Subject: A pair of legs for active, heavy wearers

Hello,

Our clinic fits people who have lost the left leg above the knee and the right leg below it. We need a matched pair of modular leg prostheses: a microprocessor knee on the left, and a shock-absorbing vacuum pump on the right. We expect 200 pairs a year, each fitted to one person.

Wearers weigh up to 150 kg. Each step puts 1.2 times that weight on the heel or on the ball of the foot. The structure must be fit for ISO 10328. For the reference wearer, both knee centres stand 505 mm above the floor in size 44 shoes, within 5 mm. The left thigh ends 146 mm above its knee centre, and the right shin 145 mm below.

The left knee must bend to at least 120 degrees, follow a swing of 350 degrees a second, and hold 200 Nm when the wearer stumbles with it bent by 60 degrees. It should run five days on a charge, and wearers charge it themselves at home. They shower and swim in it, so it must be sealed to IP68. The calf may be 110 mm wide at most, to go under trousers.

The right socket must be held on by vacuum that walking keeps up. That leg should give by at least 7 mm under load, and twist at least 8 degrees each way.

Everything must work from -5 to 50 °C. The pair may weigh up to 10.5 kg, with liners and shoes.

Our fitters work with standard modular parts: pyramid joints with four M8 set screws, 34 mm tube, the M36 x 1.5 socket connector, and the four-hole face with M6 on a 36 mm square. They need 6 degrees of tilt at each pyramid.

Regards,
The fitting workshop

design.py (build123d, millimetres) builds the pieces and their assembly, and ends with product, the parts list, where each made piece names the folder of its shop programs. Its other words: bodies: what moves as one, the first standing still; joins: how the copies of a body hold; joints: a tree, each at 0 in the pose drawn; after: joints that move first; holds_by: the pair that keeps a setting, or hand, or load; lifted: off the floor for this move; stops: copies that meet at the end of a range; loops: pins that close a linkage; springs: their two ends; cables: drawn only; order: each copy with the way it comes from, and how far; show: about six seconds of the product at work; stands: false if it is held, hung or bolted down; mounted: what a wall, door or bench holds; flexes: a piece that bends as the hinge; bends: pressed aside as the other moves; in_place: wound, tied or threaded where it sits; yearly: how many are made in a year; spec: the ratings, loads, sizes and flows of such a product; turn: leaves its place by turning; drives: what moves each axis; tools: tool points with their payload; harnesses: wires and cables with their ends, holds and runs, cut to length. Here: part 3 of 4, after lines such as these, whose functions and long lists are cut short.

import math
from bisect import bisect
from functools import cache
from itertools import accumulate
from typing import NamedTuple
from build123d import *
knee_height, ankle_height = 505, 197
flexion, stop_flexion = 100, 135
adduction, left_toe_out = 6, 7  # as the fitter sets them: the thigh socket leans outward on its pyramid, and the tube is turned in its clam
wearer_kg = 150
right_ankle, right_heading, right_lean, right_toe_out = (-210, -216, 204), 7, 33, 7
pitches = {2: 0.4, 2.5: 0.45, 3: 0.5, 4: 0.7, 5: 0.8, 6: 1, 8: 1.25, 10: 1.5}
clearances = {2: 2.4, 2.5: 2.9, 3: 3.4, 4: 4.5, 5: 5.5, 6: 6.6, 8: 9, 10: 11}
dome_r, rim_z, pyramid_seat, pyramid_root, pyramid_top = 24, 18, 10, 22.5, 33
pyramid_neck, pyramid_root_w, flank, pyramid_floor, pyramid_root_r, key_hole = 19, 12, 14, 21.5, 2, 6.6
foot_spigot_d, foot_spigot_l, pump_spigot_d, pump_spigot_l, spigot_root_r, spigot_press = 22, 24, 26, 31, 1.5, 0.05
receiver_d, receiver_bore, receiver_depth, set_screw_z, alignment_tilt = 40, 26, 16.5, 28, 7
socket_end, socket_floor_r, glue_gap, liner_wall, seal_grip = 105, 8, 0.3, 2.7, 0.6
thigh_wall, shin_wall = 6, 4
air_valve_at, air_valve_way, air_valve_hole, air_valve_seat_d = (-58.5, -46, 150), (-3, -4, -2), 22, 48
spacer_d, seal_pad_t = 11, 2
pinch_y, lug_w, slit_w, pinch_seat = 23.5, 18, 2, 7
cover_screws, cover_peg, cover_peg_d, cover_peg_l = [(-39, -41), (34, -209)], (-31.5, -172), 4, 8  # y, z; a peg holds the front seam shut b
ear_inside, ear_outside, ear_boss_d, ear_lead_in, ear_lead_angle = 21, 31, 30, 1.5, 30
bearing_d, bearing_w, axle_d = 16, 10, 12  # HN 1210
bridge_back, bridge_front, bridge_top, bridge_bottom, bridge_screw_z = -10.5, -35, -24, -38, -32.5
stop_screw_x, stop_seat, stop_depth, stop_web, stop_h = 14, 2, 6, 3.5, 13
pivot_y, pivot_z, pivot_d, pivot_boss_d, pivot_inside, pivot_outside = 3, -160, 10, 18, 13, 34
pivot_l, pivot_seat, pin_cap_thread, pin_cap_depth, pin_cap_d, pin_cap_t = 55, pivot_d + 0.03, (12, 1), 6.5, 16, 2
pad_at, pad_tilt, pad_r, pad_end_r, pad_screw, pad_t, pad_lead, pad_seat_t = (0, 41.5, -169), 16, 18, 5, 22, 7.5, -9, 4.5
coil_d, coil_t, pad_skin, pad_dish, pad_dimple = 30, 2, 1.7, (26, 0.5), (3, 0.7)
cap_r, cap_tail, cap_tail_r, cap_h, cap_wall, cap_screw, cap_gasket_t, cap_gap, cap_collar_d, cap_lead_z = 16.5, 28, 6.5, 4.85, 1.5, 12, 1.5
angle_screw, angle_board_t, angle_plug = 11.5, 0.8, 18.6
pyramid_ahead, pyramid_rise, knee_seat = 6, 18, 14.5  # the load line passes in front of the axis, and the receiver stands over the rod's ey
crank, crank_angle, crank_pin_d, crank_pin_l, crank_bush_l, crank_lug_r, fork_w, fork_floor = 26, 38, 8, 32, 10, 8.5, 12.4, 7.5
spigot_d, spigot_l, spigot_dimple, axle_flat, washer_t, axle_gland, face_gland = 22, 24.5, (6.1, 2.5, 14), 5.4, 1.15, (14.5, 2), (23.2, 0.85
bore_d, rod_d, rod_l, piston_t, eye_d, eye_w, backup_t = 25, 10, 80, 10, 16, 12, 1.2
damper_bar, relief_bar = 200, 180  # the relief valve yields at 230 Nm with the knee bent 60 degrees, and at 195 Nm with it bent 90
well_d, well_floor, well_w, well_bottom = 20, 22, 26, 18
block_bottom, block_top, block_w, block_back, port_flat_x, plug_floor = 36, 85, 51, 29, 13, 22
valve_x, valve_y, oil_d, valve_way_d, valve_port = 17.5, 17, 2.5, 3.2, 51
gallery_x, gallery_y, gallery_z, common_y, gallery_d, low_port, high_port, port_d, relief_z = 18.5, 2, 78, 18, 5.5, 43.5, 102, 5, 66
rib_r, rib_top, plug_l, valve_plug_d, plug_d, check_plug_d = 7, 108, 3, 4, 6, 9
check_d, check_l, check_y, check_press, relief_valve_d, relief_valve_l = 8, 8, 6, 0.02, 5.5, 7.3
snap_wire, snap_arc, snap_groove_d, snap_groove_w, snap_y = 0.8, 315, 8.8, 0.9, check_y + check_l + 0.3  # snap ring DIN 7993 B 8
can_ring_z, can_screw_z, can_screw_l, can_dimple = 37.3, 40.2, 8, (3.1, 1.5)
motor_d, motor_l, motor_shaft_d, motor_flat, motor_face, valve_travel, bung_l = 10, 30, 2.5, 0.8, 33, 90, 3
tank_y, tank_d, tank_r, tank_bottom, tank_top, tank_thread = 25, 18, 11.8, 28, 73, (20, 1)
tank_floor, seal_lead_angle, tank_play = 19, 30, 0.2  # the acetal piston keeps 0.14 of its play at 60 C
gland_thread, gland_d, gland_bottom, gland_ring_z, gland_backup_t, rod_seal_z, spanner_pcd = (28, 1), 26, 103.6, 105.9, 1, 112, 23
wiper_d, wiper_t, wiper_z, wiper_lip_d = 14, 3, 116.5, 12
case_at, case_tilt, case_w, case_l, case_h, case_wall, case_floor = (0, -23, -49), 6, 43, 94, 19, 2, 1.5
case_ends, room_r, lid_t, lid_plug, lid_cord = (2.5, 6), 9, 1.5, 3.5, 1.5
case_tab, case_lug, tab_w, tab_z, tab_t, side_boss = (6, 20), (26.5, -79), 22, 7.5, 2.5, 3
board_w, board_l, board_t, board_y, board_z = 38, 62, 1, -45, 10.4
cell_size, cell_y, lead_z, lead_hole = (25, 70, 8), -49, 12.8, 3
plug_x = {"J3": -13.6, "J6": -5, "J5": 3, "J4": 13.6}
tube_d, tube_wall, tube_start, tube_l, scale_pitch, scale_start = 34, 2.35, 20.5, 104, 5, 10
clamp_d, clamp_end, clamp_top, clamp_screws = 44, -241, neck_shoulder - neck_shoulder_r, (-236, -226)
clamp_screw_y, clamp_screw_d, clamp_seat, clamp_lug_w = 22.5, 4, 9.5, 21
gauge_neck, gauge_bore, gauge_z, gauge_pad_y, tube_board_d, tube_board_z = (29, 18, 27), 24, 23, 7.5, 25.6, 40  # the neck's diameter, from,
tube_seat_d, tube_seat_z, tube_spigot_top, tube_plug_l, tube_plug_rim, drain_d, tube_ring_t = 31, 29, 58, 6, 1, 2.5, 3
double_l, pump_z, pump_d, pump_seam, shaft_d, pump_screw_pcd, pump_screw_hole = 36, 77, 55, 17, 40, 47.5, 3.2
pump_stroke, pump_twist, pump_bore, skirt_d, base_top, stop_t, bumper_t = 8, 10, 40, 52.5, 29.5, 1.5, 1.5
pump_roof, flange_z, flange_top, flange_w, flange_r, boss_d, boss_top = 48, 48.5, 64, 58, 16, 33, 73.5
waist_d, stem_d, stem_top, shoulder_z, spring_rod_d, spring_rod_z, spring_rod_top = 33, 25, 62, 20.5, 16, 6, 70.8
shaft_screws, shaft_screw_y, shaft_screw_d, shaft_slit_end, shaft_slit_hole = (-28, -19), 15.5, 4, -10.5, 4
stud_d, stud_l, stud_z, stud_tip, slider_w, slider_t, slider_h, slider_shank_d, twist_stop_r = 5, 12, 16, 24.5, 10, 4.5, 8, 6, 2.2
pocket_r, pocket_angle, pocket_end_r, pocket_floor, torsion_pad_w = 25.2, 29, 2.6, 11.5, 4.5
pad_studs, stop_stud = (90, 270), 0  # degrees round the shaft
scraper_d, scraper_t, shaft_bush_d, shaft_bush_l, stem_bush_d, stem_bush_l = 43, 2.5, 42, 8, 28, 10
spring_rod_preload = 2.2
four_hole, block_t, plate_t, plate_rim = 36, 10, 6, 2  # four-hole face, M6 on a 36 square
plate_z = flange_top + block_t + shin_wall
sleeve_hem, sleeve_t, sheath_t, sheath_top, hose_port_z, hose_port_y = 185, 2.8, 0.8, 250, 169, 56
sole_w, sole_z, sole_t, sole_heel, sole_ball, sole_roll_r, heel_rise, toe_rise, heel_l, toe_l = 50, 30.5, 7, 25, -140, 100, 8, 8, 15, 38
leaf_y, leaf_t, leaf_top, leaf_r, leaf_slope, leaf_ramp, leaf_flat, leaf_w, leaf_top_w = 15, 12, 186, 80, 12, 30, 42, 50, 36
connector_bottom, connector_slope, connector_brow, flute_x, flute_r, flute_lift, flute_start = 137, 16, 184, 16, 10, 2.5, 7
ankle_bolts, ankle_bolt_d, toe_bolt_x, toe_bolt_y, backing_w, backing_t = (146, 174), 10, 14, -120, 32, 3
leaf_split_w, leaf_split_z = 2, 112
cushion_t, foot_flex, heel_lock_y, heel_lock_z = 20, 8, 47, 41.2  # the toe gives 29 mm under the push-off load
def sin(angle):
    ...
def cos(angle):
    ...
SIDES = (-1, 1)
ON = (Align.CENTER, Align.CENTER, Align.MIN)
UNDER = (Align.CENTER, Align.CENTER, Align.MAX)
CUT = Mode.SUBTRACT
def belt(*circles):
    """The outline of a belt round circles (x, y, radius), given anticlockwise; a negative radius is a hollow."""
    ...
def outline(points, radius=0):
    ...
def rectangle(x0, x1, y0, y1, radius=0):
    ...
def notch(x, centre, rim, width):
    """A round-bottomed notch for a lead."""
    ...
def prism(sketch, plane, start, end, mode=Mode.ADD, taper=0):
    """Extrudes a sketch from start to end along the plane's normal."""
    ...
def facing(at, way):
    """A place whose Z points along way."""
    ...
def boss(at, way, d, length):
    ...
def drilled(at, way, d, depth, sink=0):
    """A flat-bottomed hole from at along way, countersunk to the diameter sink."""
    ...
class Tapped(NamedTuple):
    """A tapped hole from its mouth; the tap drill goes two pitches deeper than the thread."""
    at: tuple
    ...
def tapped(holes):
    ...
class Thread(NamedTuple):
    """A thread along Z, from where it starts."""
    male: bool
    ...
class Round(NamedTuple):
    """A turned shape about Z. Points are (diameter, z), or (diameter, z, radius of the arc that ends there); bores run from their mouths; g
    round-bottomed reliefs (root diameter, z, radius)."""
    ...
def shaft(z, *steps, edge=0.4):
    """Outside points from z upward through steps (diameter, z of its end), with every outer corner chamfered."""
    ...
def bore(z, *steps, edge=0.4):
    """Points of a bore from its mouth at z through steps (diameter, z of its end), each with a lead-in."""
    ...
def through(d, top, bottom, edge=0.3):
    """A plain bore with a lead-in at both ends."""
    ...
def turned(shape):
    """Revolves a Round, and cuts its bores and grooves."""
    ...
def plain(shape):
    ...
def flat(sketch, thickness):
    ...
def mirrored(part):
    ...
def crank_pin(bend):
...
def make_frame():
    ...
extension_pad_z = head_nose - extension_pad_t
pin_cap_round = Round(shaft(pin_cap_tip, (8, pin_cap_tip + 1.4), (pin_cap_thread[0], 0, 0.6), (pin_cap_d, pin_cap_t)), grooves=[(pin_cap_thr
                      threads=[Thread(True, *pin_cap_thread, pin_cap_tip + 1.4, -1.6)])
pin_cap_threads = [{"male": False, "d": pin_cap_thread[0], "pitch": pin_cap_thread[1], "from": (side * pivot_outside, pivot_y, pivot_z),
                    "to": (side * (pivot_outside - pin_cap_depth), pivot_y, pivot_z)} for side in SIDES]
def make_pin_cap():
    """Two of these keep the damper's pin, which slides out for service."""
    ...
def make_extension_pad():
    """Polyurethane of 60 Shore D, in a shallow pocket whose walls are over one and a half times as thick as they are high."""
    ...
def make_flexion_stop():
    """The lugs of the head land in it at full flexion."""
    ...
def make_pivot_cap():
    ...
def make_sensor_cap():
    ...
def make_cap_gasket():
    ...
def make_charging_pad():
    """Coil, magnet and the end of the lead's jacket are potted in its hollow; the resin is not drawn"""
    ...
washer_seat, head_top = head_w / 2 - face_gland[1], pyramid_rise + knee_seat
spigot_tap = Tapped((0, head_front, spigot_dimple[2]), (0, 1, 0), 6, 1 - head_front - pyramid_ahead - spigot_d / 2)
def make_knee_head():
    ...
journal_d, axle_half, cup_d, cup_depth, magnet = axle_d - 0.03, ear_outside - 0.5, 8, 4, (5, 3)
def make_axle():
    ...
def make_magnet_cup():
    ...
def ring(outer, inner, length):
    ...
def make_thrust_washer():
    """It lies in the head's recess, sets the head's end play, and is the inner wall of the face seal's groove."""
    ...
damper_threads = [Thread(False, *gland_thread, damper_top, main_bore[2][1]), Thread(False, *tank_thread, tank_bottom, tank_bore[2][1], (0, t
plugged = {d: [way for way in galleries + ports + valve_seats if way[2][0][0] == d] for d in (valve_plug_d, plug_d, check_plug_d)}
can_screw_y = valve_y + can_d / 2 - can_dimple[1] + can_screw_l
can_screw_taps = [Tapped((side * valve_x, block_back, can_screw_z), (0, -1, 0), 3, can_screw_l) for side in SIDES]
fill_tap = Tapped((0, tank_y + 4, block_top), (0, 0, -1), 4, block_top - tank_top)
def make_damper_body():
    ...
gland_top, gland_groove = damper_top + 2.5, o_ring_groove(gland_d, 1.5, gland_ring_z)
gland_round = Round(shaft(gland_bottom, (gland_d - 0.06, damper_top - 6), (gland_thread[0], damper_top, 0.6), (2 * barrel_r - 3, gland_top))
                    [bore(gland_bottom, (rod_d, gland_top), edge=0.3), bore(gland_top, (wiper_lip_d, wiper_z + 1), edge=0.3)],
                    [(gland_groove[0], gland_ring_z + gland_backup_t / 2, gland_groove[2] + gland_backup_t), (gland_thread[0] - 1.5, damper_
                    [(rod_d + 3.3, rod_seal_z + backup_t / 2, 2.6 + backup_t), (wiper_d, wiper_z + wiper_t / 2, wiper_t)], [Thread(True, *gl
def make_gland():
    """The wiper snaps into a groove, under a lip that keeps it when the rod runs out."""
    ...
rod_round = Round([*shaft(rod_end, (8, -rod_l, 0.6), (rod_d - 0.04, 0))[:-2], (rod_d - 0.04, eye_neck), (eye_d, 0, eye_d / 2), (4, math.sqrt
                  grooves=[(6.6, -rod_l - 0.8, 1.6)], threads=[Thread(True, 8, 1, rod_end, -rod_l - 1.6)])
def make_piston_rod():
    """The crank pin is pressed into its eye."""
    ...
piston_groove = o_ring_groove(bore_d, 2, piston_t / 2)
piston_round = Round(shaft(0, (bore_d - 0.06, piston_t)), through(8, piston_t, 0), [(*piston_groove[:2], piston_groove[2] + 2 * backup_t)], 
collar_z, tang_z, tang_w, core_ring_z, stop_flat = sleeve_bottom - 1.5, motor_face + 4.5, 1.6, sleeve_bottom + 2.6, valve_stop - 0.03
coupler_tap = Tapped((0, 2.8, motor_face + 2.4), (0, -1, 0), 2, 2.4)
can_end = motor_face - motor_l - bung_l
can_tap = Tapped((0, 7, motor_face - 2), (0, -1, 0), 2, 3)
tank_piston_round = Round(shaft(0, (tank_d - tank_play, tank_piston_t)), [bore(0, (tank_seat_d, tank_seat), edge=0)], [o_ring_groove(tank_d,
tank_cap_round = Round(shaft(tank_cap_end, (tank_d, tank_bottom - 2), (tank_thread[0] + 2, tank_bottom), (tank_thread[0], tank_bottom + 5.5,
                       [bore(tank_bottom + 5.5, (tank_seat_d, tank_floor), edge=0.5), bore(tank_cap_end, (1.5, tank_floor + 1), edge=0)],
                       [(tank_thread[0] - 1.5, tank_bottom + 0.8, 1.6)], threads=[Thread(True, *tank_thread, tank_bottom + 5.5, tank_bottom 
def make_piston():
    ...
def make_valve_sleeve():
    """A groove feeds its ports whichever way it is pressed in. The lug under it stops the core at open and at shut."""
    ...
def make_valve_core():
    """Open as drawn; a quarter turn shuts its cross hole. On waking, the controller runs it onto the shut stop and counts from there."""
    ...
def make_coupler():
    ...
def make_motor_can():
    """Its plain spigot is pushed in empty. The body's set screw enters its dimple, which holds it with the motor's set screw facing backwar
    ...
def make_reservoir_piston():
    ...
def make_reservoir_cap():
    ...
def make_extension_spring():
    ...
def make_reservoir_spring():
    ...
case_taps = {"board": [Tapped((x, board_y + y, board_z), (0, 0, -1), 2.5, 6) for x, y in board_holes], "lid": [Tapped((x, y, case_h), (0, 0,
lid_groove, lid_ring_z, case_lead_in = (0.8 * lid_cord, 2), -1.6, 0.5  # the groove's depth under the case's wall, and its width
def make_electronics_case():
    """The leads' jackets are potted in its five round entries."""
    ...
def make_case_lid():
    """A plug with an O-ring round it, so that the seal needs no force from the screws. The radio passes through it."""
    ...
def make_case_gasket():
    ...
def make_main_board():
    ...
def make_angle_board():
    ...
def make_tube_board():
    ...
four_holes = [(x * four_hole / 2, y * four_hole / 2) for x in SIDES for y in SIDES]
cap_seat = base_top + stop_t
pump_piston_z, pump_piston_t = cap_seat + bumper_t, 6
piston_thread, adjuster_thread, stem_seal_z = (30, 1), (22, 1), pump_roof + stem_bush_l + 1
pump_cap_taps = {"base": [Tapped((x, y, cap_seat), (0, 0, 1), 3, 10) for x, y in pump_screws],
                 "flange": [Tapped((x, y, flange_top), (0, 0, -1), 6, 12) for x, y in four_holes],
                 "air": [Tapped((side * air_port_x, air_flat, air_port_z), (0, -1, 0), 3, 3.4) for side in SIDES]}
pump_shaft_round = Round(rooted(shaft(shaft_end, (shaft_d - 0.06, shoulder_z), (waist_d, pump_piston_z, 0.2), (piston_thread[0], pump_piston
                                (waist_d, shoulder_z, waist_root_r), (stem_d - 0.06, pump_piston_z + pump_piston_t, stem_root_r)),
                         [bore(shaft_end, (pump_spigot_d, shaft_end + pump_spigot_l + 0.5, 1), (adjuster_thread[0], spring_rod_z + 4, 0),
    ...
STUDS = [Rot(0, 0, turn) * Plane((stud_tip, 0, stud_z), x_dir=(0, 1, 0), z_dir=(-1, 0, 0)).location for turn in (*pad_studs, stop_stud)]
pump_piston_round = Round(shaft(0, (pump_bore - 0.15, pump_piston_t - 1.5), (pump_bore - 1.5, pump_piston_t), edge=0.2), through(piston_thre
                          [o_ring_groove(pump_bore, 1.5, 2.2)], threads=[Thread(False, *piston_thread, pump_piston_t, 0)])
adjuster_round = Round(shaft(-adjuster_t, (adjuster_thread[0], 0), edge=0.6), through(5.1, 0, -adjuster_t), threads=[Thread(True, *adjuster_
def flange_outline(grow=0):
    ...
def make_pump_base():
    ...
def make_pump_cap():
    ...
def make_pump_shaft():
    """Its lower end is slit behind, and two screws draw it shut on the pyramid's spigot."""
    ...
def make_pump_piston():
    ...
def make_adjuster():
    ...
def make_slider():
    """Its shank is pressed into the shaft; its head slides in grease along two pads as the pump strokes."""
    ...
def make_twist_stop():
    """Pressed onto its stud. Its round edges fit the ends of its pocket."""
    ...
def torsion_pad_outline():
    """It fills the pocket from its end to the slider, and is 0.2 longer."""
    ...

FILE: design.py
def make_torsion_pad():
    """Polyurethane of 90 Shore A. Two work each way: 20 Nm twists the shin by 4.5 degrees, and the stop is reached at 45 Nm."""
    return flat(torsion_pad_outline(), base_top - pocket_floor)


def make_stop_ring():
    with BuildPart() as piece:
        Cylinder(skirt_d / 2 - 0.4, stop_t, align=ON)
        Hole(waist_d / 2 + 0.5)
        with BuildSketch():
            with PolarLocations(pump_screw_pcd / 2 + 2, 4, 45):
                SlotCenterToCenter(4, clearances[3])
        extrude(amount=stop_t, mode=CUT)
    return piece.part


def make_bumper():
    return ring(pump_bore - 1, waist_d + 1, bumper_t)


def make_spring_rod():
    """Polyurethane of 95 Shore A, the grade for 150 kg: 178 N/mm, 390 N at rest, 1810 N at full stroke. The adjuster adds up to 430 N."""
    with BuildPart() as piece:
        Cylinder(spring_rod_d / 2, spring_rod_top - spring_rod_z + spring_rod_preload, align=ON)
    return piece.part


def make_four_hole_plate():
    with BuildPart() as piece:
        prism(flange_outline(plate_rim), Plane.XY, 0, plate_t)
        for x, y in four_holes:
            drilled((x, y, plate_t), (0, 0, -1), clearances[6], plate_t, 13.44)
    return piece.part


def make_distal_pad():
    """It covers the screws' heads, which are set in sealant, and is peeled off to reach them."""
    return flat(flange_outline(plate_rim), seal_pad_t)


# Feet. Their leaves are glass-epoxy springs, bought by foot size and weight class.

def leaf_profile(start, heading, thickness, runs):
    """A strip's side view. Its outer face leaves start along heading, through straights (length,) and bends (outer radius, angle) to the right."""
    faces = []
    for depth in (0, thickness):
        way = heading
        at, edges = Vector(start) + Vector(sin(way), -cos(way)) * depth, []
        for size, *bend in runs:
            if bend:
                centre = at + Vector(sin(way), -cos(way)) * (size - depth)
                middle, end = (centre + Vector(-sin(way - a), cos(way - a)) * (size - depth) for a in (bend[0] / 2, bend[0]))
                edges.append(Edge.make_three_point_arc(at, middle, end))
                way -= bend[0]
            else:
                end = at + Vector(cos(way), sin(way)) * size
                edges.append(Edge.make_line(at, end))
            at = end
        faces.append(edges)
    outer, inner = faces
    return Face(Wire([*outer, Edge.make_line(outer[-1] @ 1, inner[-1] @ 1), *inner[::-1], Edge.make_line(inner[0] @ 0, outer[0] @ 0)]))


leaf_outer_r = leaf_r + leaf_t
leaf_bend_z = sole_z + sole_t + leaf_outer_r + leaf_ramp * sin(leaf_slope)
leaf_runs = [(leaf_top - leaf_bend_z,), (leaf_outer_r, 90 - leaf_slope), (leaf_ramp,), (leaf_outer_r, leaf_slope), (leaf_flat,)]
leaf_tip_y = leaf_y + leaf_t - leaf_outer_r - leaf_ramp * cos(leaf_slope) - leaf_flat
sole_runs = [(heel_l,), (sole_roll_r, heel_rise), (sole_heel - sole_ball,), (sole_roll_r, toe_rise), (toe_l,)]
sole_start = (sole_heel + sole_roll_r * sin(heel_rise) + heel_l * cos(heel_rise), sole_z + sole_roll_r * (1 - cos(heel_rise)) + heel_l * sin(heel_rise))
sole_corner, leaf_corner = 14, 8


def make_upper_leaf():
    with BuildPart() as piece:
        prism(leaf_profile((leaf_y + leaf_t, leaf_top), -90, leaf_t, leaf_runs), Plane.YZ, -leaf_w / 2, leaf_w / 2)
        for side in SIDES:
            prism(outline([(side * leaf_top_w / 2, leaf_top), (side * leaf_w / 2, connector_bottom), (side * leaf_w / 2, leaf_top)]), Plane.XZ, 0, -40, CUT)
        corners = piece.edges().filter_by(lambda e: abs(e.length - leaf_t) < 1e-3 and (e.center().Z > leaf_top - 1 or e.center().Y < leaf_tip_y + 1))
        fillet(corners, leaf_corner)
        for z in ankle_bolts:
            drilled((0, leaf_y, z), (0, 1, 0), clearances[ankle_bolt_d], leaf_t)
        prism(notch(0, leaf_split_z, 0, leaf_split_w), Plane.XZ, -40, 10 - leaf_tip_y, CUT)
        for side in SIDES:
            drilled((side * toe_bolt_x, toe_bolt_y, sole_z), (0, 0, 1), clearances[6], 20)
    return piece.part


def make_sole_leaf():
    with BuildPart() as piece:
        prism(leaf_profile(sole_start, 180 + heel_rise, sole_t, sole_runs), Plane.YZ, -sole_w / 2, sole_w / 2)
        fillet(piece.edges().filter_by(lambda e: abs(e.length - sole_t) < 1e-3 and not sole_ball - toe_l < e.center().Y < sole_start[0] - 2), sole_corner)
        for side in SIDES:
            drilled((side * toe_bolt_x, toe_bolt_y, sole_z), (0, 0, 1), clearances[6], sole_t, 13.44)
    return piece.part


connector_top = ankle_height - rim_z + pyramid_seat
connector_round = Round(shaft(connector_bottom, (receiver_d, connector_top)), [bore(connector_top, (foot_spigot_d, connector_top - foot_spigot_l - 0.5), edge=1)])
connector_tap = Tapped((0, leaf_y, ankle_bolts[0]), (0, -1, 0), ankle_bolt_d, 17.5)
connector_hole = (0, leaf_y, ankle_bolts[1])
BROW = Plane((0, -receiver_d / 2, connector_brow), x_dir=(1, 0, 0), z_dir=(0, -cos(connector_slope), -sin(connector_slope)))


def make_foot_connector():
    with BuildPart() as piece:
        turned(connector_round)
        prism(rectangle(-30, 30, leaf_y, 30), Plane.XY, connector_bottom, connector_top, CUT)
        prism(rectangle(-30, 30, -70, 10), BROW, 0, 30, CUT)
        for side in SIDES:
            revolve(BROW.offset(flute_lift) * Pos(side * flute_x, -flute_start) * (belt((0, 0, flute_r), (0, -70, flute_r)) & rectangle(0, 20, -90, 20)),
                    Axis(BROW.from_local_coords((side * flute_x, 0, flute_lift)), BROW.y_dir), mode=CUT)
        tapped([connector_tap])
        drilled(connector_hole, (0, -1, 0), clearances[ankle_bolt_d], leaf_y)
    return piece.part


def make_backing_plate():
    with BuildPart() as piece:
        prism(rectangle(-backing_w / 2, backing_w / 2, ankle_bolts[0] - 12, leaf_top, leaf_corner), Plane.XY, 0, backing_t)
        with Locations(*((0, z) for z in ankle_bolts)):
            Hole(clearances[ankle_bolt_d] / 2)
    return piece.part


def make_heel_cushion():
    with BuildPart() as piece:
        with BuildSketch():
            add(outline([(-28, sole_z + sole_t), (sole_heel, sole_z + sole_t), (2, 75), (-28, 75)]))
            with Locations((leaf_y - leaf_r, leaf_bend_z)):
                Circle(leaf_outer_r, mode=CUT)
        extrude(amount=cushion_t)
    return piece.part


# Bought parts

def hex_socket(across, top, depth):
    prism(outline([(across / math.sqrt(3) * cos(a), across / math.sqrt(3) * sin(a)) for a in range(0, 360, 60)]), Plane.XY, top, top - depth, CUT)


def screw(d, length, head, key):
    """A screw with a hexagon socket; head is its outline from the shank upward."""
    tip = min(0.12 * d, 0.6)
    with BuildPart() as piece:
        turned(Round([(d - 2 * tip, -length), (d, tip - length), *head]))
        hex_socket(key, head[-1][1], 0.6 * key)
    return piece.part


@cache
def cap_screw_of(d, length):
    """ISO 4762"""
    head, key = {2: (3.8, 1.5), 2.5: (4.5, 2), 3: (5.5, 2.5), 4: (7, 3), 5: (8.5, 4)}[d]
    return screw(d, length, [(d, 0), (head, 0), (head, 0.9 * d), (head - 0.16 * d, d)], key)


@cache
def sunk_screw(d, length):
    """ISO 10642"""
    return screw(d, length, [(d, -0.62 * d), (2.24 * d, 0)], {2: 1.3, 2.5: 1.5, 3: 2, 6: 4}[d])


@cache
def set_screw(d, length):
    """ISO 4026"""
    return screw(d, length, [(d, 0)], d / 2)


def make_ankle_bolt():
    """ISO 7380"""
    return screw(ankle_bolt_d, 30, [(ankle_bolt_d, 0), (17.5, 0), (17.5, 0.82), (7, 5.5, 11)], 6)


@cache
def tapping_screw(d, length):
    with BuildPart() as piece:
        turned(Round([(0.2 * d, -length), (d, 0.8 * d - length), (d, 0), (1.9 * d, 0), (1.9 * d, 0.48 * d), (1.25 * d, 0.83 * d)]))
        with Locations(*(Pos(0, 0, 0.83 * d) * Rot(0, 0, turn) for turn in (0, 90))):
            Box(d, 0.2 * d, 0.5 * d, align=UNDER, mode=CUT)
    return piece.part


def make_toe_nut():
    """ISO 7040"""
    with BuildPart() as piece:
        with BuildSketch():
            RegularPolygon(5, 6, major_radius=False)
        extrude(amount=5.2)
        with Locations((0, 0, 5.2)):
            Cone(4.7, 4, 1.8, align=ON)
        Hole(3)
    return piece.part


@cache
def o_ring(bore_size, cord):
    with BuildPart() as piece:
        Torus((bore_size + cord) / 2, cord / 2)
    return piece.part


@cache
def pin(d, length, edge=0.2):
    return plain(Round(shaft(0, (d, length), edge=edge)))


def make_gearmotor():
    return plain(Round(shaft(-motor_l, (motor_d, 0), edge=0.3), [bore(0, (motor_shaft_d + 0.04, -4), edge=0)]))


def make_gearmotor_shaft():
    with BuildPart() as piece:
        turned(Round(shaft(-3.95, (motor_shaft_d - 0.02, 4.25), edge=0.2)))
        prism(rectangle(-2, 2, motor_flat, 2), Plane.XY, 0.8, 5, CUT)
    return piece.part


def oil_valve(d, length, room, seat, ball):
    """Its sprung ball lies on the seat, and lets oil pass only toward the lower end."""
    seat_z = length - 1.8
    with BuildPart() as piece:
        turned(Round(shaft(0, (d, length), edge=0.3), [bore(0, (room, seat_z), (seat, length), edge=0)]))
        with Locations((0, 0, seat_z + 0.2 - math.sqrt(ball ** 2 - seat ** 2) / 2)):
            Sphere(ball / 2)
    return piece.part


def make_oil_check_valve():
    return oil_valve(check_d, check_l, 6.8, 4.5, 5)


def make_snap_ring():
    """It bears on a check valve's chamfer, and keeps the valve in its seat against the chamber's pressure."""
    with BuildPart() as piece:
        Torus((snap_groove_d - snap_wire) / 2, snap_wire / 2, major_angle=snap_arc, align=None)
    return piece.part


def make_relief_valve():
    return oil_valve(relief_valve_d, relief_valve_l, 4, 2.5, 3.2)


def make_wiper():
    lip = wiper_t + 1.5
    return plain(Round([(wiper_d + 0.1, 0), (wiper_d + 0.1, wiper_t), (wiper_lip_d - 0.2, wiper_t), (rod_d + 0.6, lip)], [bore(0, (rod_d - 0.2, lip), edge=0)]))


def make_air_check_valve():
    return plain(Round([*shaft(-2.5, (3, 0), (6, 8), edge=0.3), (2.2, 8), (2.2, 10), (2.8, 10), (2, 12)], [bore(12, (1.2, -2.5), edge=0)]))


def make_hose_elbow():
    with BuildPart() as piece:
        Box(8, 8, 8, align=(Align.CENTER, Align.MIN, Align.CENTER))
        chamfer(piece.edges(), 1)
        boss((0, 0, 0), (0, -1, 0), 5, 7.5)
        boss((0, 4, 0), (0, 0, -1), 2.8, 8)
        drilled((0, 4.6, 0), (0, -1, 0), 2, 14)
        drilled((0, 4, 0), (0, 0, -1), 1.2, 8)
    return piece.part


def make_air_valve():
    seat_ring = [(air_valve_seat_d, 0), (air_valve_seat_d, 1), (air_valve_seat_d - 7, 4)]
    return plain(Round([*shaft(-thigh_wall, (air_valve_hole - 0.1, 0), (air_valve_seat_d, 1), edge=0.8)[:3], *seat_ring, (36, 4), (35, 6), (25, 6), (25, 9), (23.4, 10)],
                       [bore(10, (18, 8.5), (9, 7.5)), bore(-thigh_wall, (10, 4))]))


def make_grommet():
    return plain(Round(shaft(-pad_seat_t - 0.5, (8.1, 0), (10.5, 1), edge=0.3), through(4.5, 1, -pad_seat_t - 0.5)))


def make_cell():
    return flat(rectangle(-cell_size[0] / 2, cell_size[0] / 2, -cell_size[1] / 2, cell_size[1] / 2, 1), cell_size[2])


def make_strain_gauge():
    with BuildPart() as piece:
        revolve(Plane.XZ.rotated((0, 0, 70)) * rectangle(gauge_bore / 2 - 0.3, gauge_bore / 2, -2.5, 2.5), Axis.Z, 40)
    return piece.part


# Places
KNEE = Pos(0, 0, knee_height)
HEAD = KNEE * Rot(-flexion, 0, 0)
DOME = HEAD * Pos(0, -pyramid_ahead, pyramid_rise)
THIGH = DOME * Rot(0, adduction, 0)
DAMPER = KNEE * Pos(0, pivot_y, pivot_z) * Rot(damper_lean(flexion), 0, 0)
ROD = DAMPER * Pos(0, 0, damper_length(flexion))
VALVES = [DAMPER * Pos(side * valve_x, valve_y, 0) for side in SIDES]
EARS = [KNEE * Rot(90, side * 90, 0) * Pos(0, 0, ear_outside) for side in SIDES]
CAPS = [ear * Pos(0, 0, cap_gap) for ear in EARS]
BOARD = KNEE * CASE * Pos(0, board_y, board_z)
ANKLE = Pos(0, 0, ankle_height) * Rot(0, 0, left_toe_out)
RIGHT = Pos(right_ankle) * Rot(0, 0, right_heading) * Rot(-right_lean, 0, 0) * Rot(0, 0, -right_toe_out)
PUMP = RIGHT * Pos(0, 0, pump_z)
FEET = [ankle * Pos(0, 0, -ankle_height) for ankle in (ANKLE, RIGHT)]
RECEIVERS = [THIGH * Pos(0, 0, rim_z), ANKLE, RIGHT * OTHER_END, RIGHT]
ALIGNMENT_SCREWS = [["Long alignment screw-5", *(f"Short alignment screw-{n}" for n in (1, 2, 3))],
                    *([f"{name}-{first + n}" for n in range(4)] for name, first in (("Long alignment screw", 1), ("Alignment screw", 1), ("Alignment screw", 5)))]

# Where the screws' tips stand from their neutral places: under the leaning thigh socket the outer one is run in, and the inner one out, until their rims bear on the flanks
tip_r, flank_off, flank_along = 3.4, flank_at(set_screw_z) * cos(flank) - set_screw_z * sin(flank), flank_at(set_screw_z) * sin(flank) + set_screw_z * cos(flank)
tip_shifts = [[(flank_off * (1 - cos(lean)) - flank_along * sin(lean) + tip_r * abs(sin(lean))) / cos(lean) for lean in (tilt, 0, -tilt, 0)] for tilt in (adduction, 0, 0, 0)]
TIPS = [[end * place * Pos(0, 0, shift) for place, shift in zip(set_screw_places, shifts)] for end, shifts in zip(RECEIVERS, tip_shifts)]
CHEEKS = [HEAD * Rot(0, side * 90, 0) for side in SIDES]
ALONG_X, BACKWARD, FLIP = Rot(0, 90, 0), Rot(-90, 0, 0), Rot(180, 0, 0)


def on_tap(tap, grip):
    """The place of a screw that clamps grip over a tapped hole."""
    return facing(tap.at, -Vector(tap.way)) * Pos(0, 0, grip)


def plug_place(at, way, steps):
    return DAMPER * facing(at, way) * Pos(0, 0, steps[0][1] - plug_l)


if __name__ == "__main__":
    pyramid, gasket, washer, slider, torsion_pad = make_pyramid(), make_cap_gasket(), make_thrust_washer(), make_slider(), make_torsion_pad()
    sleeve, core, coupler, can, gearmotor = make_valve_sleeve(), make_valve_core(), make_coupler(), make_motor_can(), make_gearmotor()
    connector, backing, upper_leaf, sole_leaf, cushion = make_foot_connector(), make_backing_plate(), make_upper_leaf(), make_sole_leaf(), make_heel_cushion()
    pin_cap, bumper, check_valve, spacer, block_spacer = make_pin_cap(), make_bumper(), make_oil_check_valve(), make_socket_spacer(), make_block_spacer()
    assembly = Compound(children=[
        THIGH * make_thigh_socket(),  # Thigh socket-1
        THIGH * make_thigh_liner(),  # Thigh liner-1
        THIGH * AIR_VALVE * Pos(0, 0, glue_gap) * make_air_valve(),  # Socket air valve-1
        THIGH * make_anchor(),  # Anchor-1
        *[THIGH * Pos(tap.at) * spacer for tap in anchor_taps],  # Socket spacer
        *[THIGH * on_tap(tap, anchor_plate_top - socket_end) * sunk_screw(6, 25) for tap in anchor_taps],  # Anchor screw
        THIGH * make_anchor_plate(),  # Anchor plate-1
        THIGH * Pos(0, 0, anchor_plate_top) * make_anchor_pad(),  # Anchor pad-1
        THIGH * make_anchor_cap(),  # Anchor cap-1
        THIGH * Pos(pinch_seat, pinch_y, pinch_z) * ALONG_X * cap_screw_of(5, 16),  # Pinch screw-1
        RECEIVERS[0] * make_socket_receiver(),  # Socket receiver-1
        *[tip * Pos(0, 0, 12) * set_screw(8, 12) for tip in TIPS[0][1:]],  # Short alignment screw
        *[tip * Pos(0, 0, 16) * set_screw(8, 16) for tip in (*TIPS[1], TIPS[0][0])],  # Long alignment screw
        *[tip * Pos(0, 0, 14) * set_screw(8, 14) for tip in (*TIPS[2], *TIPS[3])],  # Alignment screw
        DOME * make_knee_pyramid(),  # Knee pyramid-1
        HEAD * make_knee_head(),  # Knee head-1
        HEAD * on_tap(spigot_tap, 0) * set_screw(6, 8),  # Pyramid screw-1
        HEAD * make_knee_cap(),  # Knee cap-1
        HEAD * Rot(-90, 90, 0) * make_axle(),  # Axle-1
        HEAD * FLIP * Pos(0, 0, axle_flat + 10) * set_screw(6, 10),  # Axle screw-1
        HEAD * Pos(axle_half - cup_depth, 0, 0) * ALONG_X * make_magnet_cup(),  # Magnet cup-1
        HEAD * Pos(axle_half - magnet[1], 0, 0) * ALONG_X * pin(*magnet),  # Angle magnet-1
        *[HEAD * facing((side * fork_w / 2, *crank_pin(0)), (side, 0, 0)) * ring(crank_pin_d + 2.02, crank_pin_d + 0.04, crank_bush_l) for side in SIDES],  # Rod bush
        KNEE * make_frame(),  # Frame-1
        *[ear * FLIP * ring(bearing_d, axle_d, bearing_w) for ear in EARS],  # Needle bearing
        *[cheek * Pos(0, 0, washer_seat) * washer for cheek in CHEEKS],  # Thrust washer
        *[cheek * Pos(0, 0, (washer_seat + ear_inside) / 2) * o_ring(20, 1.5) for cheek in CHEEKS],  # Face seal
        *[cheek * Pos(0, 0, washer_seat - axle_gland[1] / 2) * o_ring(axle_d, 1.5) for cheek in CHEEKS],  # Axle seal
        KNEE * Pos(0, 0, extension_pad_z) * make_extension_pad(),  # Extension pad-1
        KNEE * make_flexion_stop(),  # Flexion stop-1
        *[KNEE * Pos(side * stop_screw_x, bridge_back + stop_seat, bridge_screw_z) * BACKWARD * cap_screw_of(3, 8) for side in SIDES],  # Stop screw
        KNEE * Pos(-pivot_l / 2, pivot_y, pivot_z) * ALONG_X * pin(pivot_d, pivot_l, 0.5),  # Damper pin-1
        *[KNEE * facing((side * pivot_outside, pivot_y, pivot_z), (side, 0, 0)) * pin_cap for side in SIDES],  # Pin cap
        KNEE * make_tube_clamp(),  # Tube clamp-1
        *[KNEE * Pos(clamp_seat, clamp_screw_y, z) * ALONG_X * cap_screw_of(clamp_screw_d, 20) for z in clamp_screws],  # Tube clamp screw
        *[ear * Pos(0, 0, (cap_gap - cap_gasket_t) / 2) * gasket for ear in EARS],  # Cap gasket
        CAPS[0] * make_pivot_cap(),  # Pivot cap-1
        CAPS[1] * make_sensor_cap(),  # Sensor cap-1
        *[cap * Pos(side * cap_screw, 0, cap_h) * sunk_screw(2.5, 10) for cap in CAPS for side in SIDES],  # Cap screw
        EARS[1] * make_angle_board(),  # Angle board-1
        *[KNEE * on_tap(tap, angle_board_t) * cap_screw_of(2, 4) for tap in frame_taps["angle"]],  # Angle board screw
        KNEE * CASE * make_electronics_case(),  # Electronics case-1
        *[KNEE * on_tap(tap, tab_t) * cap_screw_of(3, 8) for tap in frame_taps["case"]],  # Case screw
        KNEE * CASE * Pos(0, cell_y, case_floor) * make_cell(),  # Battery-1
        BOARD * make_main_board(),  # Main board-1
        *[KNEE * CASE * on_tap(tap, board_t) * cap_screw_of(2.5, 6) for tap in case_taps["board"]],  # Board screw
        KNEE * CASE * Pos(0, 0, case_h + lid_ring_z) * make_case_gasket(),  # Case gasket-1
        KNEE * CASE * Pos(0, 0, case_h) * make_case_lid(),  # Case lid-1
        *[KNEE * CASE * on_tap(tap, lid_t) * sunk_screw(2, 6) for tap in case_taps["lid"]],  # Lid screw
        KNEE * PAD * Pos(0, pad_lead, 0) * make_grommet(),  # Grommet-1
        KNEE * PAD * make_charging_pad(),  # Charging pad-1
        KNEE * PAD * Pos(0, 0, pad_t - pad_skin - coil_t) * ring(coil_d, 11, coil_t),  # Charging coil-1
        KNEE * PAD * Pos(0, 0, pad_t - pad_skin - coil_t) * pin(10, coil_t),  # Charger magnet-1
        *[KNEE * on_tap(tap, pad_t) * sunk_screw(3, 12) for tap in frame_taps["pad"]],  # Pad screw
        KNEE * make_inner_shell(),  # Protector inner shell-1
        KNEE * make_outer_shell(),  # Protector outer shell-1
        *[KNEE * Pos(2.5, y, z) * ALONG_X * tapping_screw(2.9, 9.5) for y, z in cover_screws],  # Protector screw
        DAMPER * make_damper_body(),  # Damper body-1
        DAMPER * Pos(-10, 0, 0) * ALONG_X * ring(pivot_d + 2.02, pivot_d + 0.04, 20),  # Damper bush-1
        *[plug_place(*way) * pin(valve_plug_d + 0.08, plug_l) for way in plugged[valve_plug_d]],  # Valve port plug
        *[plug_place(*way) * pin(plug_d + 0.08, plug_l) for way in plugged[plug_d]],  # Gallery plug
        *[plug_place(*way) * pin(check_plug_d + 0.08, plug_l) for way in plugged[check_plug_d]],  # Check port plug
        *[DAMPER * Pos(side * gallery_x, check_y, gallery_z) * BACKWARD * check_valve for side in SIDES],  # Oil check valve
        *[DAMPER * Pos(side * gallery_x, snap_y, gallery_z) * BACKWARD * make_snap_ring() for side in SIDES],  # Snap ring
        DAMPER * Pos(-gallery_x, check_y + relief_valve_l, relief_z) * BACKWARD * FLIP * make_relief_valve(),  # Relief valve-1
        DAMPER * on_tap(fill_tap, 0) * ring(8, 4.1, 1),  # Fill washer-1
        DAMPER * on_tap(fill_tap, 1) * cap_screw_of(4, 8),  # Fill screw-1
        *[valve * sleeve for valve in VALVES],  # Valve sleeve
        *[valve * core for valve in VALVES],  # Valve core
        *[valve * Pos(0, 0, core_ring_z) * o_ring(3.2, 1) for valve in VALVES],  # Core seal
        *[valve * coupler for valve in VALVES],  # Coupler
        *[valve * can for valve in VALVES],  # Motor can
        *[valve * Pos(0, 0, can_ring_z) * o_ring(10, 1) for valve in VALVES],  # Can seal
        *[DAMPER * on_tap(tap, can_screw_y - block_back) * set_screw(tap.d, can_screw_l) for tap in can_screw_taps],  # Can screw
        *[valve * Pos(0, 0, motor_face) * gearmotor for valve in VALVES],  # Gearmotor
        *[valve * Pos(0, 0, motor_face) * make_gearmotor_shaft() for valve in VALVES],  # Gearmotor shaft
        *[valve * on_tap(coupler_tap, 0) * set_screw(2, 2) for valve in VALVES],  # Coupler screw
        *[valve * on_tap(can_tap, 0) * set_screw(2, 2) for valve in VALVES],  # Motor screw
        *[valve * Pos(0, 0, can_end) * ring(motor_d + 1, 2.6, bung_l) for valve in VALVES],  # Motor grommet
        DAMPER * Pos(0, tank_y, tank_piston_z) * make_reservoir_piston(),  # Reservoir piston-1
        DAMPER * Pos(0, tank_y, tank_piston_z + tank_piston_round.grooves[0][1]) * o_ring(15.5, 1.5),  # Reservoir seal-1
        DAMPER * Pos(0, tank_y, tank_floor) * make_reservoir_spring(),  # Reservoir spring-1
        DAMPER * Pos(0, tank_y, 0) * make_reservoir_cap(),  # Reservoir cap-1
        DAMPER * Pos(0, 0, well_floor) * make_extension_spring(),  # Extension spring-1
        DAMPER * make_gland(),  # Gland-1
        DAMPER * Pos(0, 0, gland_ring_z) * o_ring(23.5, 1.5),  # Gland seal-1
        DAMPER * Pos(0, 0, gland_ring_z + gland_groove[2] / 2) * ring(gland_d, gland_groove[0], gland_backup_t),  # Gland back-up ring-1
        DAMPER * Pos(0, 0, rod_seal_z) * o_ring(9.5, 2),  # Rod seal-1
        DAMPER * Pos(0, 0, rod_seal_z + 1.3) * ring(rod_d + 3.3, rod_d, backup_t),  # Rod back-up ring-1
        DAMPER * Pos(0, 0, wiper_z) * make_wiper(),  # Wiper-1
        ROD * make_piston_rod(),  # Piston rod-1
        ROD * Pos(-crank_pin_l / 2, 0, 0) * ALONG_X * pin(crank_pin_d, crank_pin_l, 0.5),  # Crank pin-1
        DAMPER * Pos(0, 0, piston_z) * make_piston(),  # Piston-1
        DAMPER * Pos(0, 0, piston_z + piston_t / 2) * o_ring(21.5, 2),  # Piston seal-1
        *[DAMPER * Pos(0, 0, piston_z + piston_t / 2) * way * Pos(0, 0, piston_groove[2] / 2) * ring(bore_d, piston_groove[0], backup_t) for way in (FLIP, Rot())],  # Piston back-up ring
        ANKLE * Pos(0, 0, tube_start) * make_sensor_tube(),  # Sensor tube-1
        ANKLE * make_tube_receiver(),  # Tube receiver-1
        *[ANKLE * Pos(0, 0, gauge_z) * Rot(0, 0, turn) * make_strain_gauge() for turn in (0, 180)],  # Strain gauge
        ANKLE * Pos(0, 0, tube_board_z) * make_tube_board(),  # Tube board-1
        ANKLE * Pos(0, 0, tube_spigot_top) * make_tube_plug(),  # Tube plug-1
        ANKLE * Pos(0, 0, (gauge_neck[1] + tube_start - tube_ring_t) / 2) * make_tube_ring(),  # Tube ring-1
        *[foot * Pos(0, 0, ankle_height - rim_z) * pyramid for foot in FEET],  # Pyramid
        *[foot * connector for foot in FEET],  # Foot connector
        *[foot * upper_leaf for foot in FEET],  # Upper leaf
        *[foot * Pos(0, leaf_y + leaf_t + backing_t, 0) * Rot(90, 0, 0) * backing for foot in FEET],  # Backing plate
        *[foot * Pos(0, leaf_y + leaf_t + backing_t, z) * BACKWARD * make_ankle_bolt() for foot in FEET for z in ankle_bolts],  # Ankle bolt
        *[foot * sole_leaf for foot in FEET],  # Sole leaf
        *[foot * Pos(side * toe_bolt_x, toe_bolt_y, sole_z) * FLIP * sunk_screw(6, 30) for foot in FEET for side in SIDES],  # Toe bolt
        *[foot * Pos(side * toe_bolt_x, toe_bolt_y, sole_z + sole_t + leaf_t) * ring(12, 6.4, 1.6) for foot in FEET for side in SIDES],  # Toe washer
        *[foot * Pos(side * toe_bolt_x, toe_bolt_y, sole_z + sole_t + leaf_t + 1.6) * make_toe_nut() for foot in FEET for side in SIDES],  # Toe nut
        *[foot * Pos(x, 0, 0) * Rot(90, 90, 0) * cushion for foot in FEET for x in (-cushion_t - 2, 2)],  # Heel cushion
        FEET[0] * make_left_sock(),  # Left sock-1
        FEET[0] * make_left_foot_shell(),  # Left foot shell-1
        FEET[0] * make_left_shoe(),  # Left shoe-1
        FEET[0] * make_left_shoe_sole(),  # Left shoe sole-1
        FEET[1] * mirrored(make_left_sock()),  # Right sock-1
        FEET[1] * make_right_foot_shell(),  # Right foot shell-1
        FEET[1] * mirrored(make_left_shoe()),  # Right shoe-1
        FEET[1] * mirrored(make_left_shoe_sole()),  # Right shoe sole-1
        RIGHT * make_double_receiver(),  # Double receiver-1
        RIGHT * OTHER_END * Pos(0, 0, -rim_z) * make_pump_pyramid(),  # Pump pyramid-1
        PUMP * make_pump_shaft(),  # Pump shaft-1
        *[PUMP * Pos(pinch_seat, shaft_screw_y, z) * ALONG_X * cap_screw_of(shaft_screw_d, 16) for z in shaft_screws],  # Shaft clamp screw
        PUMP * Pos(0, 0, spring_rod_z) * make_adjuster(),  # Adjuster-1
        PUMP * Pos(0, 0, spring_rod_z - spring_rod_preload / 2) * make_spring_rod(),  # Elastomer rod-1
        *[PUMP * stud * slider for stud in STUDS[:-1]],  # Slider
        PUMP * STUDS[-1] * pin(stud_d, stud_l, 0.5),  # Stop stud-1
        PUMP * Rot(0, 0, stop_stud) * make_twist_stop(),  # Twist stop-1
        *[PUMP * Rot(0, 0, turn) * way * torsion_pad for turn in pad_studs for way in (Pos(0, 0, pocket_floor), Pos(0, 0, base_top) * FLIP)],  # Torsion pad
        PUMP * make_pump_base(),  # Pump base-1
        PUMP * Pos(0, 0, scraper_t) * ring(shaft_bush_d + 0.05, shaft_d, shaft_bush_l),  # Shaft bush-1
        PUMP * ring(scraper_d + 0.1, shaft_d - 0.3, scraper_t),  # Shaft scraper-1
        PUMP * Pos(0, 0, base_top) * make_stop_ring(),  # Stop ring-1
        *[PUMP * Pos(0, 0, z) * bumper for z in (cap_seat, pump_roof - bumper_t)],  # Bumper
        PUMP * Pos(0, 0, pump_piston_z) * make_pump_piston(),  # Pump piston-1
        PUMP * Pos(0, 0, pump_piston_z + pump_piston_round.grooves[0][1]) * o_ring(37.5, 1.5),  # Pump piston seal-1
        PUMP * make_pump_cap(),  # Pump cap-1
        PUMP * Pos(0, 0, pump_roof) * ring(stem_bush_d + 0.05, stem_d, stem_bush_l),  # Stem bush-1
        PUMP * Pos(0, 0, stem_seal_z) * o_ring(24.5, 1.5),  # Stem seal-1
        *[PUMP * on_tap(tap, cap_seat) * cap_screw_of(3, 40) for tap in pump_cap_taps["base"]],  # Pump screw
        PUMP * on_tap(pump_cap_taps["air"][0], 0) * make_air_check_valve(),  # Intake valve-1
        PUMP * on_tap(pump_cap_taps["air"][1], 0) * make_air_check_valve(),  # Exhaust valve-1
        RIGHT * make_shin_socket(),  # Shin socket-1
        RIGHT * make_attachment_block(),  # Attachment block-1
        RIGHT * Pos(0, hose_port_y, hose_port_z) * make_hose_elbow(),  # Hose elbow-1
        *[PUMP * Pos(x, y, flange_top) * block_spacer for x, y in four_holes],  # Block spacer
        PUMP * Pos(0, 0, plate_z) * make_four_hole_plate(),  # Four-hole plate-1
        *[PUMP * Pos(x, y, plate_z + plate_t) * sunk_screw(6, 30) for x, y in four_holes],  # Plate screw
        PUMP * Pos(0, 0, plate_z + plate_t) * make_distal_pad(),  # Distal pad-1
        RIGHT * make_wick_sheath(),  # Wick sheath-1
        RIGHT * make_shin_liner(),  # Shin liner-1
        RIGHT * make_sleeve(),  # Sealing sleeve-1
    ])


def copies(name, *numbers):
    return [f"{name}-{k}" for k in numbers or (1, 2)]


def each(names, number=1):
    return [f"{name}-{number}" for name in names.split(", ")]


def spot(place, x=0, y=0, z=0):
    return [round(v, 4) for v in (place * Pos(x, y, z)).position]


def toward(place, x=0, y=0, z=0):
    return [round(v, 6) for v in (place * Pos(x, y, z)).position - place.position]


screwed = {"Anchor": anchor_round.threads, "Socket receiver": socket_receiver_round.threads,
           "Gland": gland_round.threads, "Piston": piston_round.threads, "Piston rod": rod_round.threads, "Reservoir cap": tank_cap_round.threads,
           "Pump shaft": pump_shaft_round.threads, "Pump piston": pump_piston_round.threads, "Adjuster": adjuster_round.threads, "Damper body": damper_threads,
           "Pin cap": pin_cap_round.threads}


def made(material, finish, names):
    return {name: {"folder": name.lower().replace(" ", "_").replace("-", "_"), "material": material, "finish": finish,
                   **({"threads": [thread.thread for thread in screwed[name]]} if name in screwed else {})} for name in names.split(", ")}


def unit(name, material, finish, grams, **more):
    return {"bought": name, "material": material, "finish": finish, "grams": grams, **more}


def put(names, place, way, travel):
    return {"put": [names] if isinstance(names, str) else names, "from": toward(place, *Vector(way).normalized()), "travel": travel}


def group(name, first, *steps):
    return {"group": name, "steps": [{"put": [first] if isinstance(first, str) else first}, *steps]}


def sole_parts(k, side):
    return [f"Sole leaf-{k}", *(copy for name in ("Toe bolt", "Toe washer", "Toe nut", "Heel cushion") for copy in copies(name, 2 * k - 1, 2 * k)),
            *each(f"{side} sock, {side} foot shell, {side} shoe, {side} shoe sole")]


def bent(angle):
    """The knee at an angle, and the reservoir's piston where the oil puts it."""
    return {"knee": angle - flexion, "knee alignment.lean": 0, "reservoir": (damper_length(angle) - damper_length(flexion)) * oil_ratio}


def set_screws(k):
    """Numbers, copies and places of the four screws of receiver k."""
    return [(4 * k + n + 1, copy, tip * Pos(0, 0, 10)) for n, (copy, tip) in enumerate(zip(ALIGNMENT_SCREWS[k], TIPS[k]))]


def alignment(k):
    return [put(copy, place, UP, 20) for _, copy, place in set_screws(k)]


def pyramid_joint(k, name, on, moves, carrier, set_to=0):
    """A pyramid tilts once its screws are backed off, and they lock it again at 15 Nm. The fitter works them in opposite pairs, with a longer one on the deep side"""
    screws = [{"name": f"alignment screw {n}", "type": "screw", "on": carrier, "moves": f"screw {n}", "at": spot(place), "axis": toward(place, z=1), "pitch": pitches[8],
               "range": [0, round(backed_off - 360 * shift / pitches[8])]} for (n, _, place), shift in zip(set_screws(k), tip_shifts[k])]
    tilt = [-alignment_tilt, alignment_tilt]
    return [{"name": f"{name} alignment", "type": "ball", "on": on, "moves": moves, "at": spot(RECEIVERS[k], z=-rim_z), "axis": toward(RECEIVERS[k], z=1), "lifted": True,
             "range": {"tilt": [end + set_to for end in tilt], "lean": tilt, "turn": [-slack_turn, slack_turn]}, "after": {joint["name"]: joint["range"][1] for joint in screws},
             "holds_by": [set_screws(k)[-1][1], PYRAMIDS[k]]}, *screws]


UP, DOWN, OUT, IN, BACK, FRONT = (0, 0, 1), (0, 0, -1), (1, 0, 0), (-1, 0, 0), (0, 1, 0), (0, -1, 0)
PYRAMIDS = ["Knee pyramid-1", "Pyramid-1", "Pump pyramid-1", "Pyramid-2"]
OIL_PLUGS = {f"{name}-{k}": plug_place(*way) for name, ways in zip(("Valve port plug", "Gallery plug", "Check port plug"), plugged.values()) for k, way in enumerate(ways, 1)}
FOUR, SIX = range(1, 5), range(1, 7)
STUD_COPIES = [*copies("Slider"), "Stop stud-1"]
LEGS = ((1, "Left", FEET[0]), (2, "Right", FEET[1]))


def potted(on, place, at, along, **more):
    return {"by": "glue", "on": on, "at": spot(place, *at), "along": toward(place, *along), **more}


def lead_end(on, place, at, out, by="lead", **more):
    return {"on": on, "by": by, "at": spot(place, *at), "out": toward(place, *out), "row": toward(place, x=1), **more}


def led(place, *points):
    return [spot(place, *point) for point in points]


def harness(name, after, start, end, run, nets, colours, amps, size):
    """Single wires from pin to like pin, each for amps at most."""
    return {"name": name, "after": after, "ends": {"a": start, "b": end}, "runs": [{"via": ["a", *run, "b"], "cover": "twisted"}],
            "wires": [[net, f"a.{pin}", f"b.{pin}", f"{size} PTFE {colour}", amps] for pin, (net, colour) in enumerate(zip(nets, colours.split()), 1)]}


def jacketed(name, after, start, end, run, nets, colours, amps, **holds):
    """A round, filled cable, for where it is wet: the potting bonds to its jacket. The first two cores carry amps, the others signals."""
    cores = [[net, str(pin), str(pin), colour, amps if pin < 3 else 0.01] for pin, (net, colour) in enumerate(zip(nets, colours.split()), 1)]
    return {"name": name, "after": after, "ends": {"a": {**start, "fitted_in_place": True}, "b": end}, "holds": holds, "runs": [["a", *run, "b"]],
            "cables": [{"kind": f"{len(nets)}xAWG30 PUR cable", "d": 2.6 if len(nets) > 4 else 2.2, "from": "a", "to": "b", "cores": cores}]}


def main_plug(reference):
    return {"board": "Main board-1", "ref": reference, "keyed": "each lead is potted in front of its socket"}


def case_entry(reference):
    return potted("Electronics case-1", KNEE * CASE, (plug_x[reference], -case_l, lead_z), FRONT)


bus_colours, plug_pair, lead_stub = "red black blue yellow", (0, 9, -209), 16

product = {
    "name": "Pair of leg prostheses with a microprocessor knee and a vacuum pump",
    "yearly": 200,
    "pieces": {
        **made("PETG", "#0b0b0d paint", "Thigh socket"),

        **made("carbon fibre epoxy laminate", "#2a2925 paint", "Shin socket"),
        **made("ABS", "#2a2925 paint", "Attachment block"),
        **made("PA12", "#6f7678 plastic", "Anchor cap"),
        **made("TPU", "#2e312f plastic", "Protector inner shell, Protector outer shell"),
        **made("PA12", "#2e312f plastic", "Knee cap"),
        **made("PA12", "black plastic", "Flexion stop"),
        **made("PA12", "black paint", "Pivot cap, Sensor cap, Charging pad"),
        **made("aluminium 6061-T6", "black anodised aluminium", "Electronics case, Pin cap"),
        **made("acetal (POM)", "black plastic", "Case lid"),
        **made("stainless steel 316", "stainless steel", "Stop ring, Coupler"),
        **made("stainless steel 420", "stainless steel", "Socket receiver, Tube receiver, Double receiver, Pyramid, Pump pyramid, Knee pyramid, Anchor, Tube clamp, Backing plate, Piston rod, Valve core"),
        **made("bearing steel 100Cr6", "chrome", "Axle"),
        **made("phosphor bronze", "bronze", "Gland, Piston, Valve sleeve, Slider, Twist stop"),
        "Frame": {"folder": "frame", "material": "aluminium A356", "finish": "#1c1c1e paint", "threads": pin_cap_threads},
        **made("aluminium 7075-T6", "dark grey anodised aluminium", "Knee head, Damper body, Pump cap, Pump base"),
        **made("aluminium 7075-T6", "#121215 anodised aluminium", "Pump shaft"),
        **made("aluminium 7075-T6", "#85846f anodised aluminium", "Sensor tube"),
        **made("aluminium 7075-T6", "aluminium", "Foot connector, Adjuster, Anchor plate, Four-hole plate, Socket spacer, Block spacer"),
        **made("aluminium 6061-T6", "aluminium", "Magnet cup, Motor can, Reservoir cap, Pump piston, Tube plug"),
        **made("acetal (POM)", "white plastic", "Thrust washer, Reservoir piston"),
        **made("spring steel", "steel", "Extension spring"),  # it lies in the oil
        **made("stainless steel 304", "stainless steel", "Reservoir spring"),
        **made("rubber NBR", "black rubber", "Bumper, Distal pad, Anchor pad, Tube ring"),
        **made("foam", "black rubber", "Cap gasket"),  # soft closed-cell EPDM, squeezed by a third
        **made("rubber NR", "black rubber", "Heel cushion"),
        **made("TPU", "#b5322a plastic", "Elastomer rod, Extension pad, Torsion pad"),
        **made("TPU", "#6b4632 plastic", "Left foot shell, Right foot shell"),
        **made("FR4", "green", "Main board, Angle board, Tube board"),
        **{name: {"bought": kind, "material": "stainless steel 316", "finish": "stainless steel"} for name, kind in {
            "Axle screw": "ISO4026 M6x10", "Pyramid screw": "ISO4026 M6x8", "Coupler screw": "ISO4026 M2x2", "Motor screw": "ISO4026 M2x2", "Pinch screw": "ISO4762 M5x16", "Stop screw": "ISO4762 M3x8", "Case screw": "ISO4762 M3x8",
            "Angle board screw": "ISO4762 M2x4", "Can screw": "ISO4026 M3x8", "Pump screw": "ISO4762 M3x40", "Cap screw": "ISO10642 M2.5x10", "Pad screw": "ISO10642 M3x12",
            "Anchor screw": "ISO10642 M6x25", "Toe bolt": "ISO10642 M6x30", "Toe washer": "ISO7089 M6", "Toe nut": "ISO7040 M6", "Plate screw": "ISO10642 M6x30", "Ankle bolt": "ISO7380 M10x30",
            "Board screw": "ISO4762 M2.5x6", "Lid screw": "ISO10642 M2x6", "Fill screw": "ISO4762 M4x8", "Protector screw": "TAPPING 2.9x9.5"}.items()},
        **{name: {"bought": f"ISO4026 M8x{length}", "material": "alloy steel 42CrMo4", "finish": "nickel"}  # class 45H, zinc-nickel plated
           for name, length in (("Short alignment screw", 12), ("Alignment screw", 14), ("Long alignment screw", 16))},
        "Tube clamp screw": {"bought": "ISO4762 M4x20", "material": "stainless steel 316", "finish": "stainless steel"},  # A4-70, 2 Nm
        "Shaft clamp screw": {"bought": "ISO4762 M4x16", "material": "alloy steel 42CrMo4", "finish": "nickel"},  # class 10.9, zinc-nickel plated, 3 Nm
        **{name: {"bought": kind} for name, kind in {
            "Charger magnet": "MAGNET 10x2", "Core seal": "ORING 3.2x1", "Can seal": "ORING 10x1", "Reservoir seal": "ORING 15.5x1.5", "Gland seal": "ORING 23.5x1.5", "Rod seal": "ORING 9.5x2",
            "Piston seal": "ORING 21.5x2", "Pump piston seal": "ORING 37.5x1.5", "Stem seal": "ORING 24.5x1.5", "Face seal": "ORING 20x1.5", "Axle seal": "ORING 12x1.5"}.items()},
        "Angle magnet": unit("diametrally magnetised disc magnet 5x3, N35H", "NdFeB", "nickel", 0.4),
        "Case gasket": unit("NBR sealing ring of 1.5 mm round cord, 70 mm bore", "rubber NBR", "black rubber", 0.5),
        "Rod back-up ring": unit("back-up ring for a 10 mm rod, NBR 90 Shore A", "rubber NBR", "black rubber", 0.1),
        "Gland back-up ring": unit("back-up ring for a 26 mm bore, NBR 90 Shore A", "rubber NBR", "black rubber", 0.1),
        "Piston back-up ring": unit("back-up ring for a 25 mm bore, NBR 90 Shore A", "rubber NBR", "black rubber", 0.2),
        "Fill washer": unit("copper sealing washer 4x8x1", "copper", "copper", 0.3),
        "Crank pin": unit("hardened and ground dowel pin 8x32, ISO 8734 C1", "stainless steel 420", "stainless steel", 12.5),
        "Damper pin": unit("hardened and ground dowel pin 10x55, ISO 8734 C1", "stainless steel 420", "stainless steel", 33),
        "Stop stud": unit("hardened and ground dowel pin 5x12, ISO 8734 C1", "stainless steel 420", "stainless steel", 1.8),
        "Needle bearing": unit("full-complement drawn cup needle bearing HN 1210", "steel", "steel", 5.5),
        "Damper bush": unit("PTFE-lined plain bush 10x12x20", "bronze", "bronze", 5),
        "Rod bush": unit("PTFE-lined plain bush 8x10x10", "bronze", "bronze", 2),
        "Shaft bush": unit("PTFE-lined steel-backed plain bush 40x42x8", "stainless steel", "stainless steel", 7),
        "Stem bush": unit("PTFE-lined steel-backed plain bush 25x28x10", "stainless steel", "stainless steel", 9),
        "Shaft scraper": unit("rod wiper 40x43x2.5 NBR", "rubber NBR", "black rubber", 0.7),
        "Motor grommet": unit("sealing grommet for a 10 mm bore and a 2.6 mm cable", "rubber NBR", "black rubber", 0.3),
        "Wiper": unit("snap-in rod wiper 10x14x3/4.5 NBR", "rubber NBR", "black rubber", 0.3),
        "Grommet": unit("push-in grommet for an 8 mm hole", "rubber", "black rubber", 0.3),
        "Valve port plug": unit("expander sealing plug 4 mm", "stainless steel", "stainless steel", 0.3),
        "Gallery plug": unit("expander sealing plug 6 mm", "stainless steel", "stainless steel", 0.7),
        "Check port plug": unit("expander sealing plug 9 mm", "stainless steel", "stainless steel", 1.5),
        "Oil check valve": unit("press-in ball check valve 8 mm, 280 bar", "stainless steel", "stainless steel", 2),  # it opens at 0.1 bar
        "Snap ring": unit("round wire snap ring DIN 7993 B 8", "spring steel", "steel", 0.1, flexible=True),
        "Relief valve": unit(f"press-in pressure relief valve 5.5 mm, opens at {relief_bar} bar", "stainless steel", "stainless steel", 1),
        "Gearmotor": unit(valve_motor := "DC servo motor 10 mm, 3 V 0.6 W, 3.75 Ohm, 2.2 mNm/A, geared 64:1", "steel", "steel", 14),
        "Gearmotor shaft": unit(valve_motor, "steel", "steel", 0.2),
        "Battery": unit("lithium-ion cell 802570, 3.7 V 1500 mAh, with protection and thermistor", "aluminium", "#3d6fb5 plastic", 29),
        "Charging coil": unit("inductive receiver coil 30 mm on ferrite, 12 uH, 5 V 2 W", "copper", "copper", 6),
        "Strain gauge": unit("full-bridge foil strain gauge 1 kOhm", "polyimide", "#c27a1e plastic", 0.1),
        "Socket air valve": unit("suction socket expulsion valve 22 mm with seat ring", "acetal", "#1d1b20 plastic", 11),
        **{name: unit(f"duckbill check valve M3, flow from {way}", "stainless steel", "stainless steel", 2, threads=[Thread(True, 3, 0.5, 0, -2.5).thread])
           for name, way in (("Intake valve", "barb to thread, with filter"), ("Exhaust valve", "thread to barb"))},
        "Hose elbow": unit("socket elbow with 2 mm hose barb", "brass", "nickel", 4),
        "Upper leaf": unit(f"glass-epoxy forefoot spring, size 28, for {wearer_kg} kg to ISO 10328", "glass-fibre epoxy laminate", "#b98d33 plastic", 280),
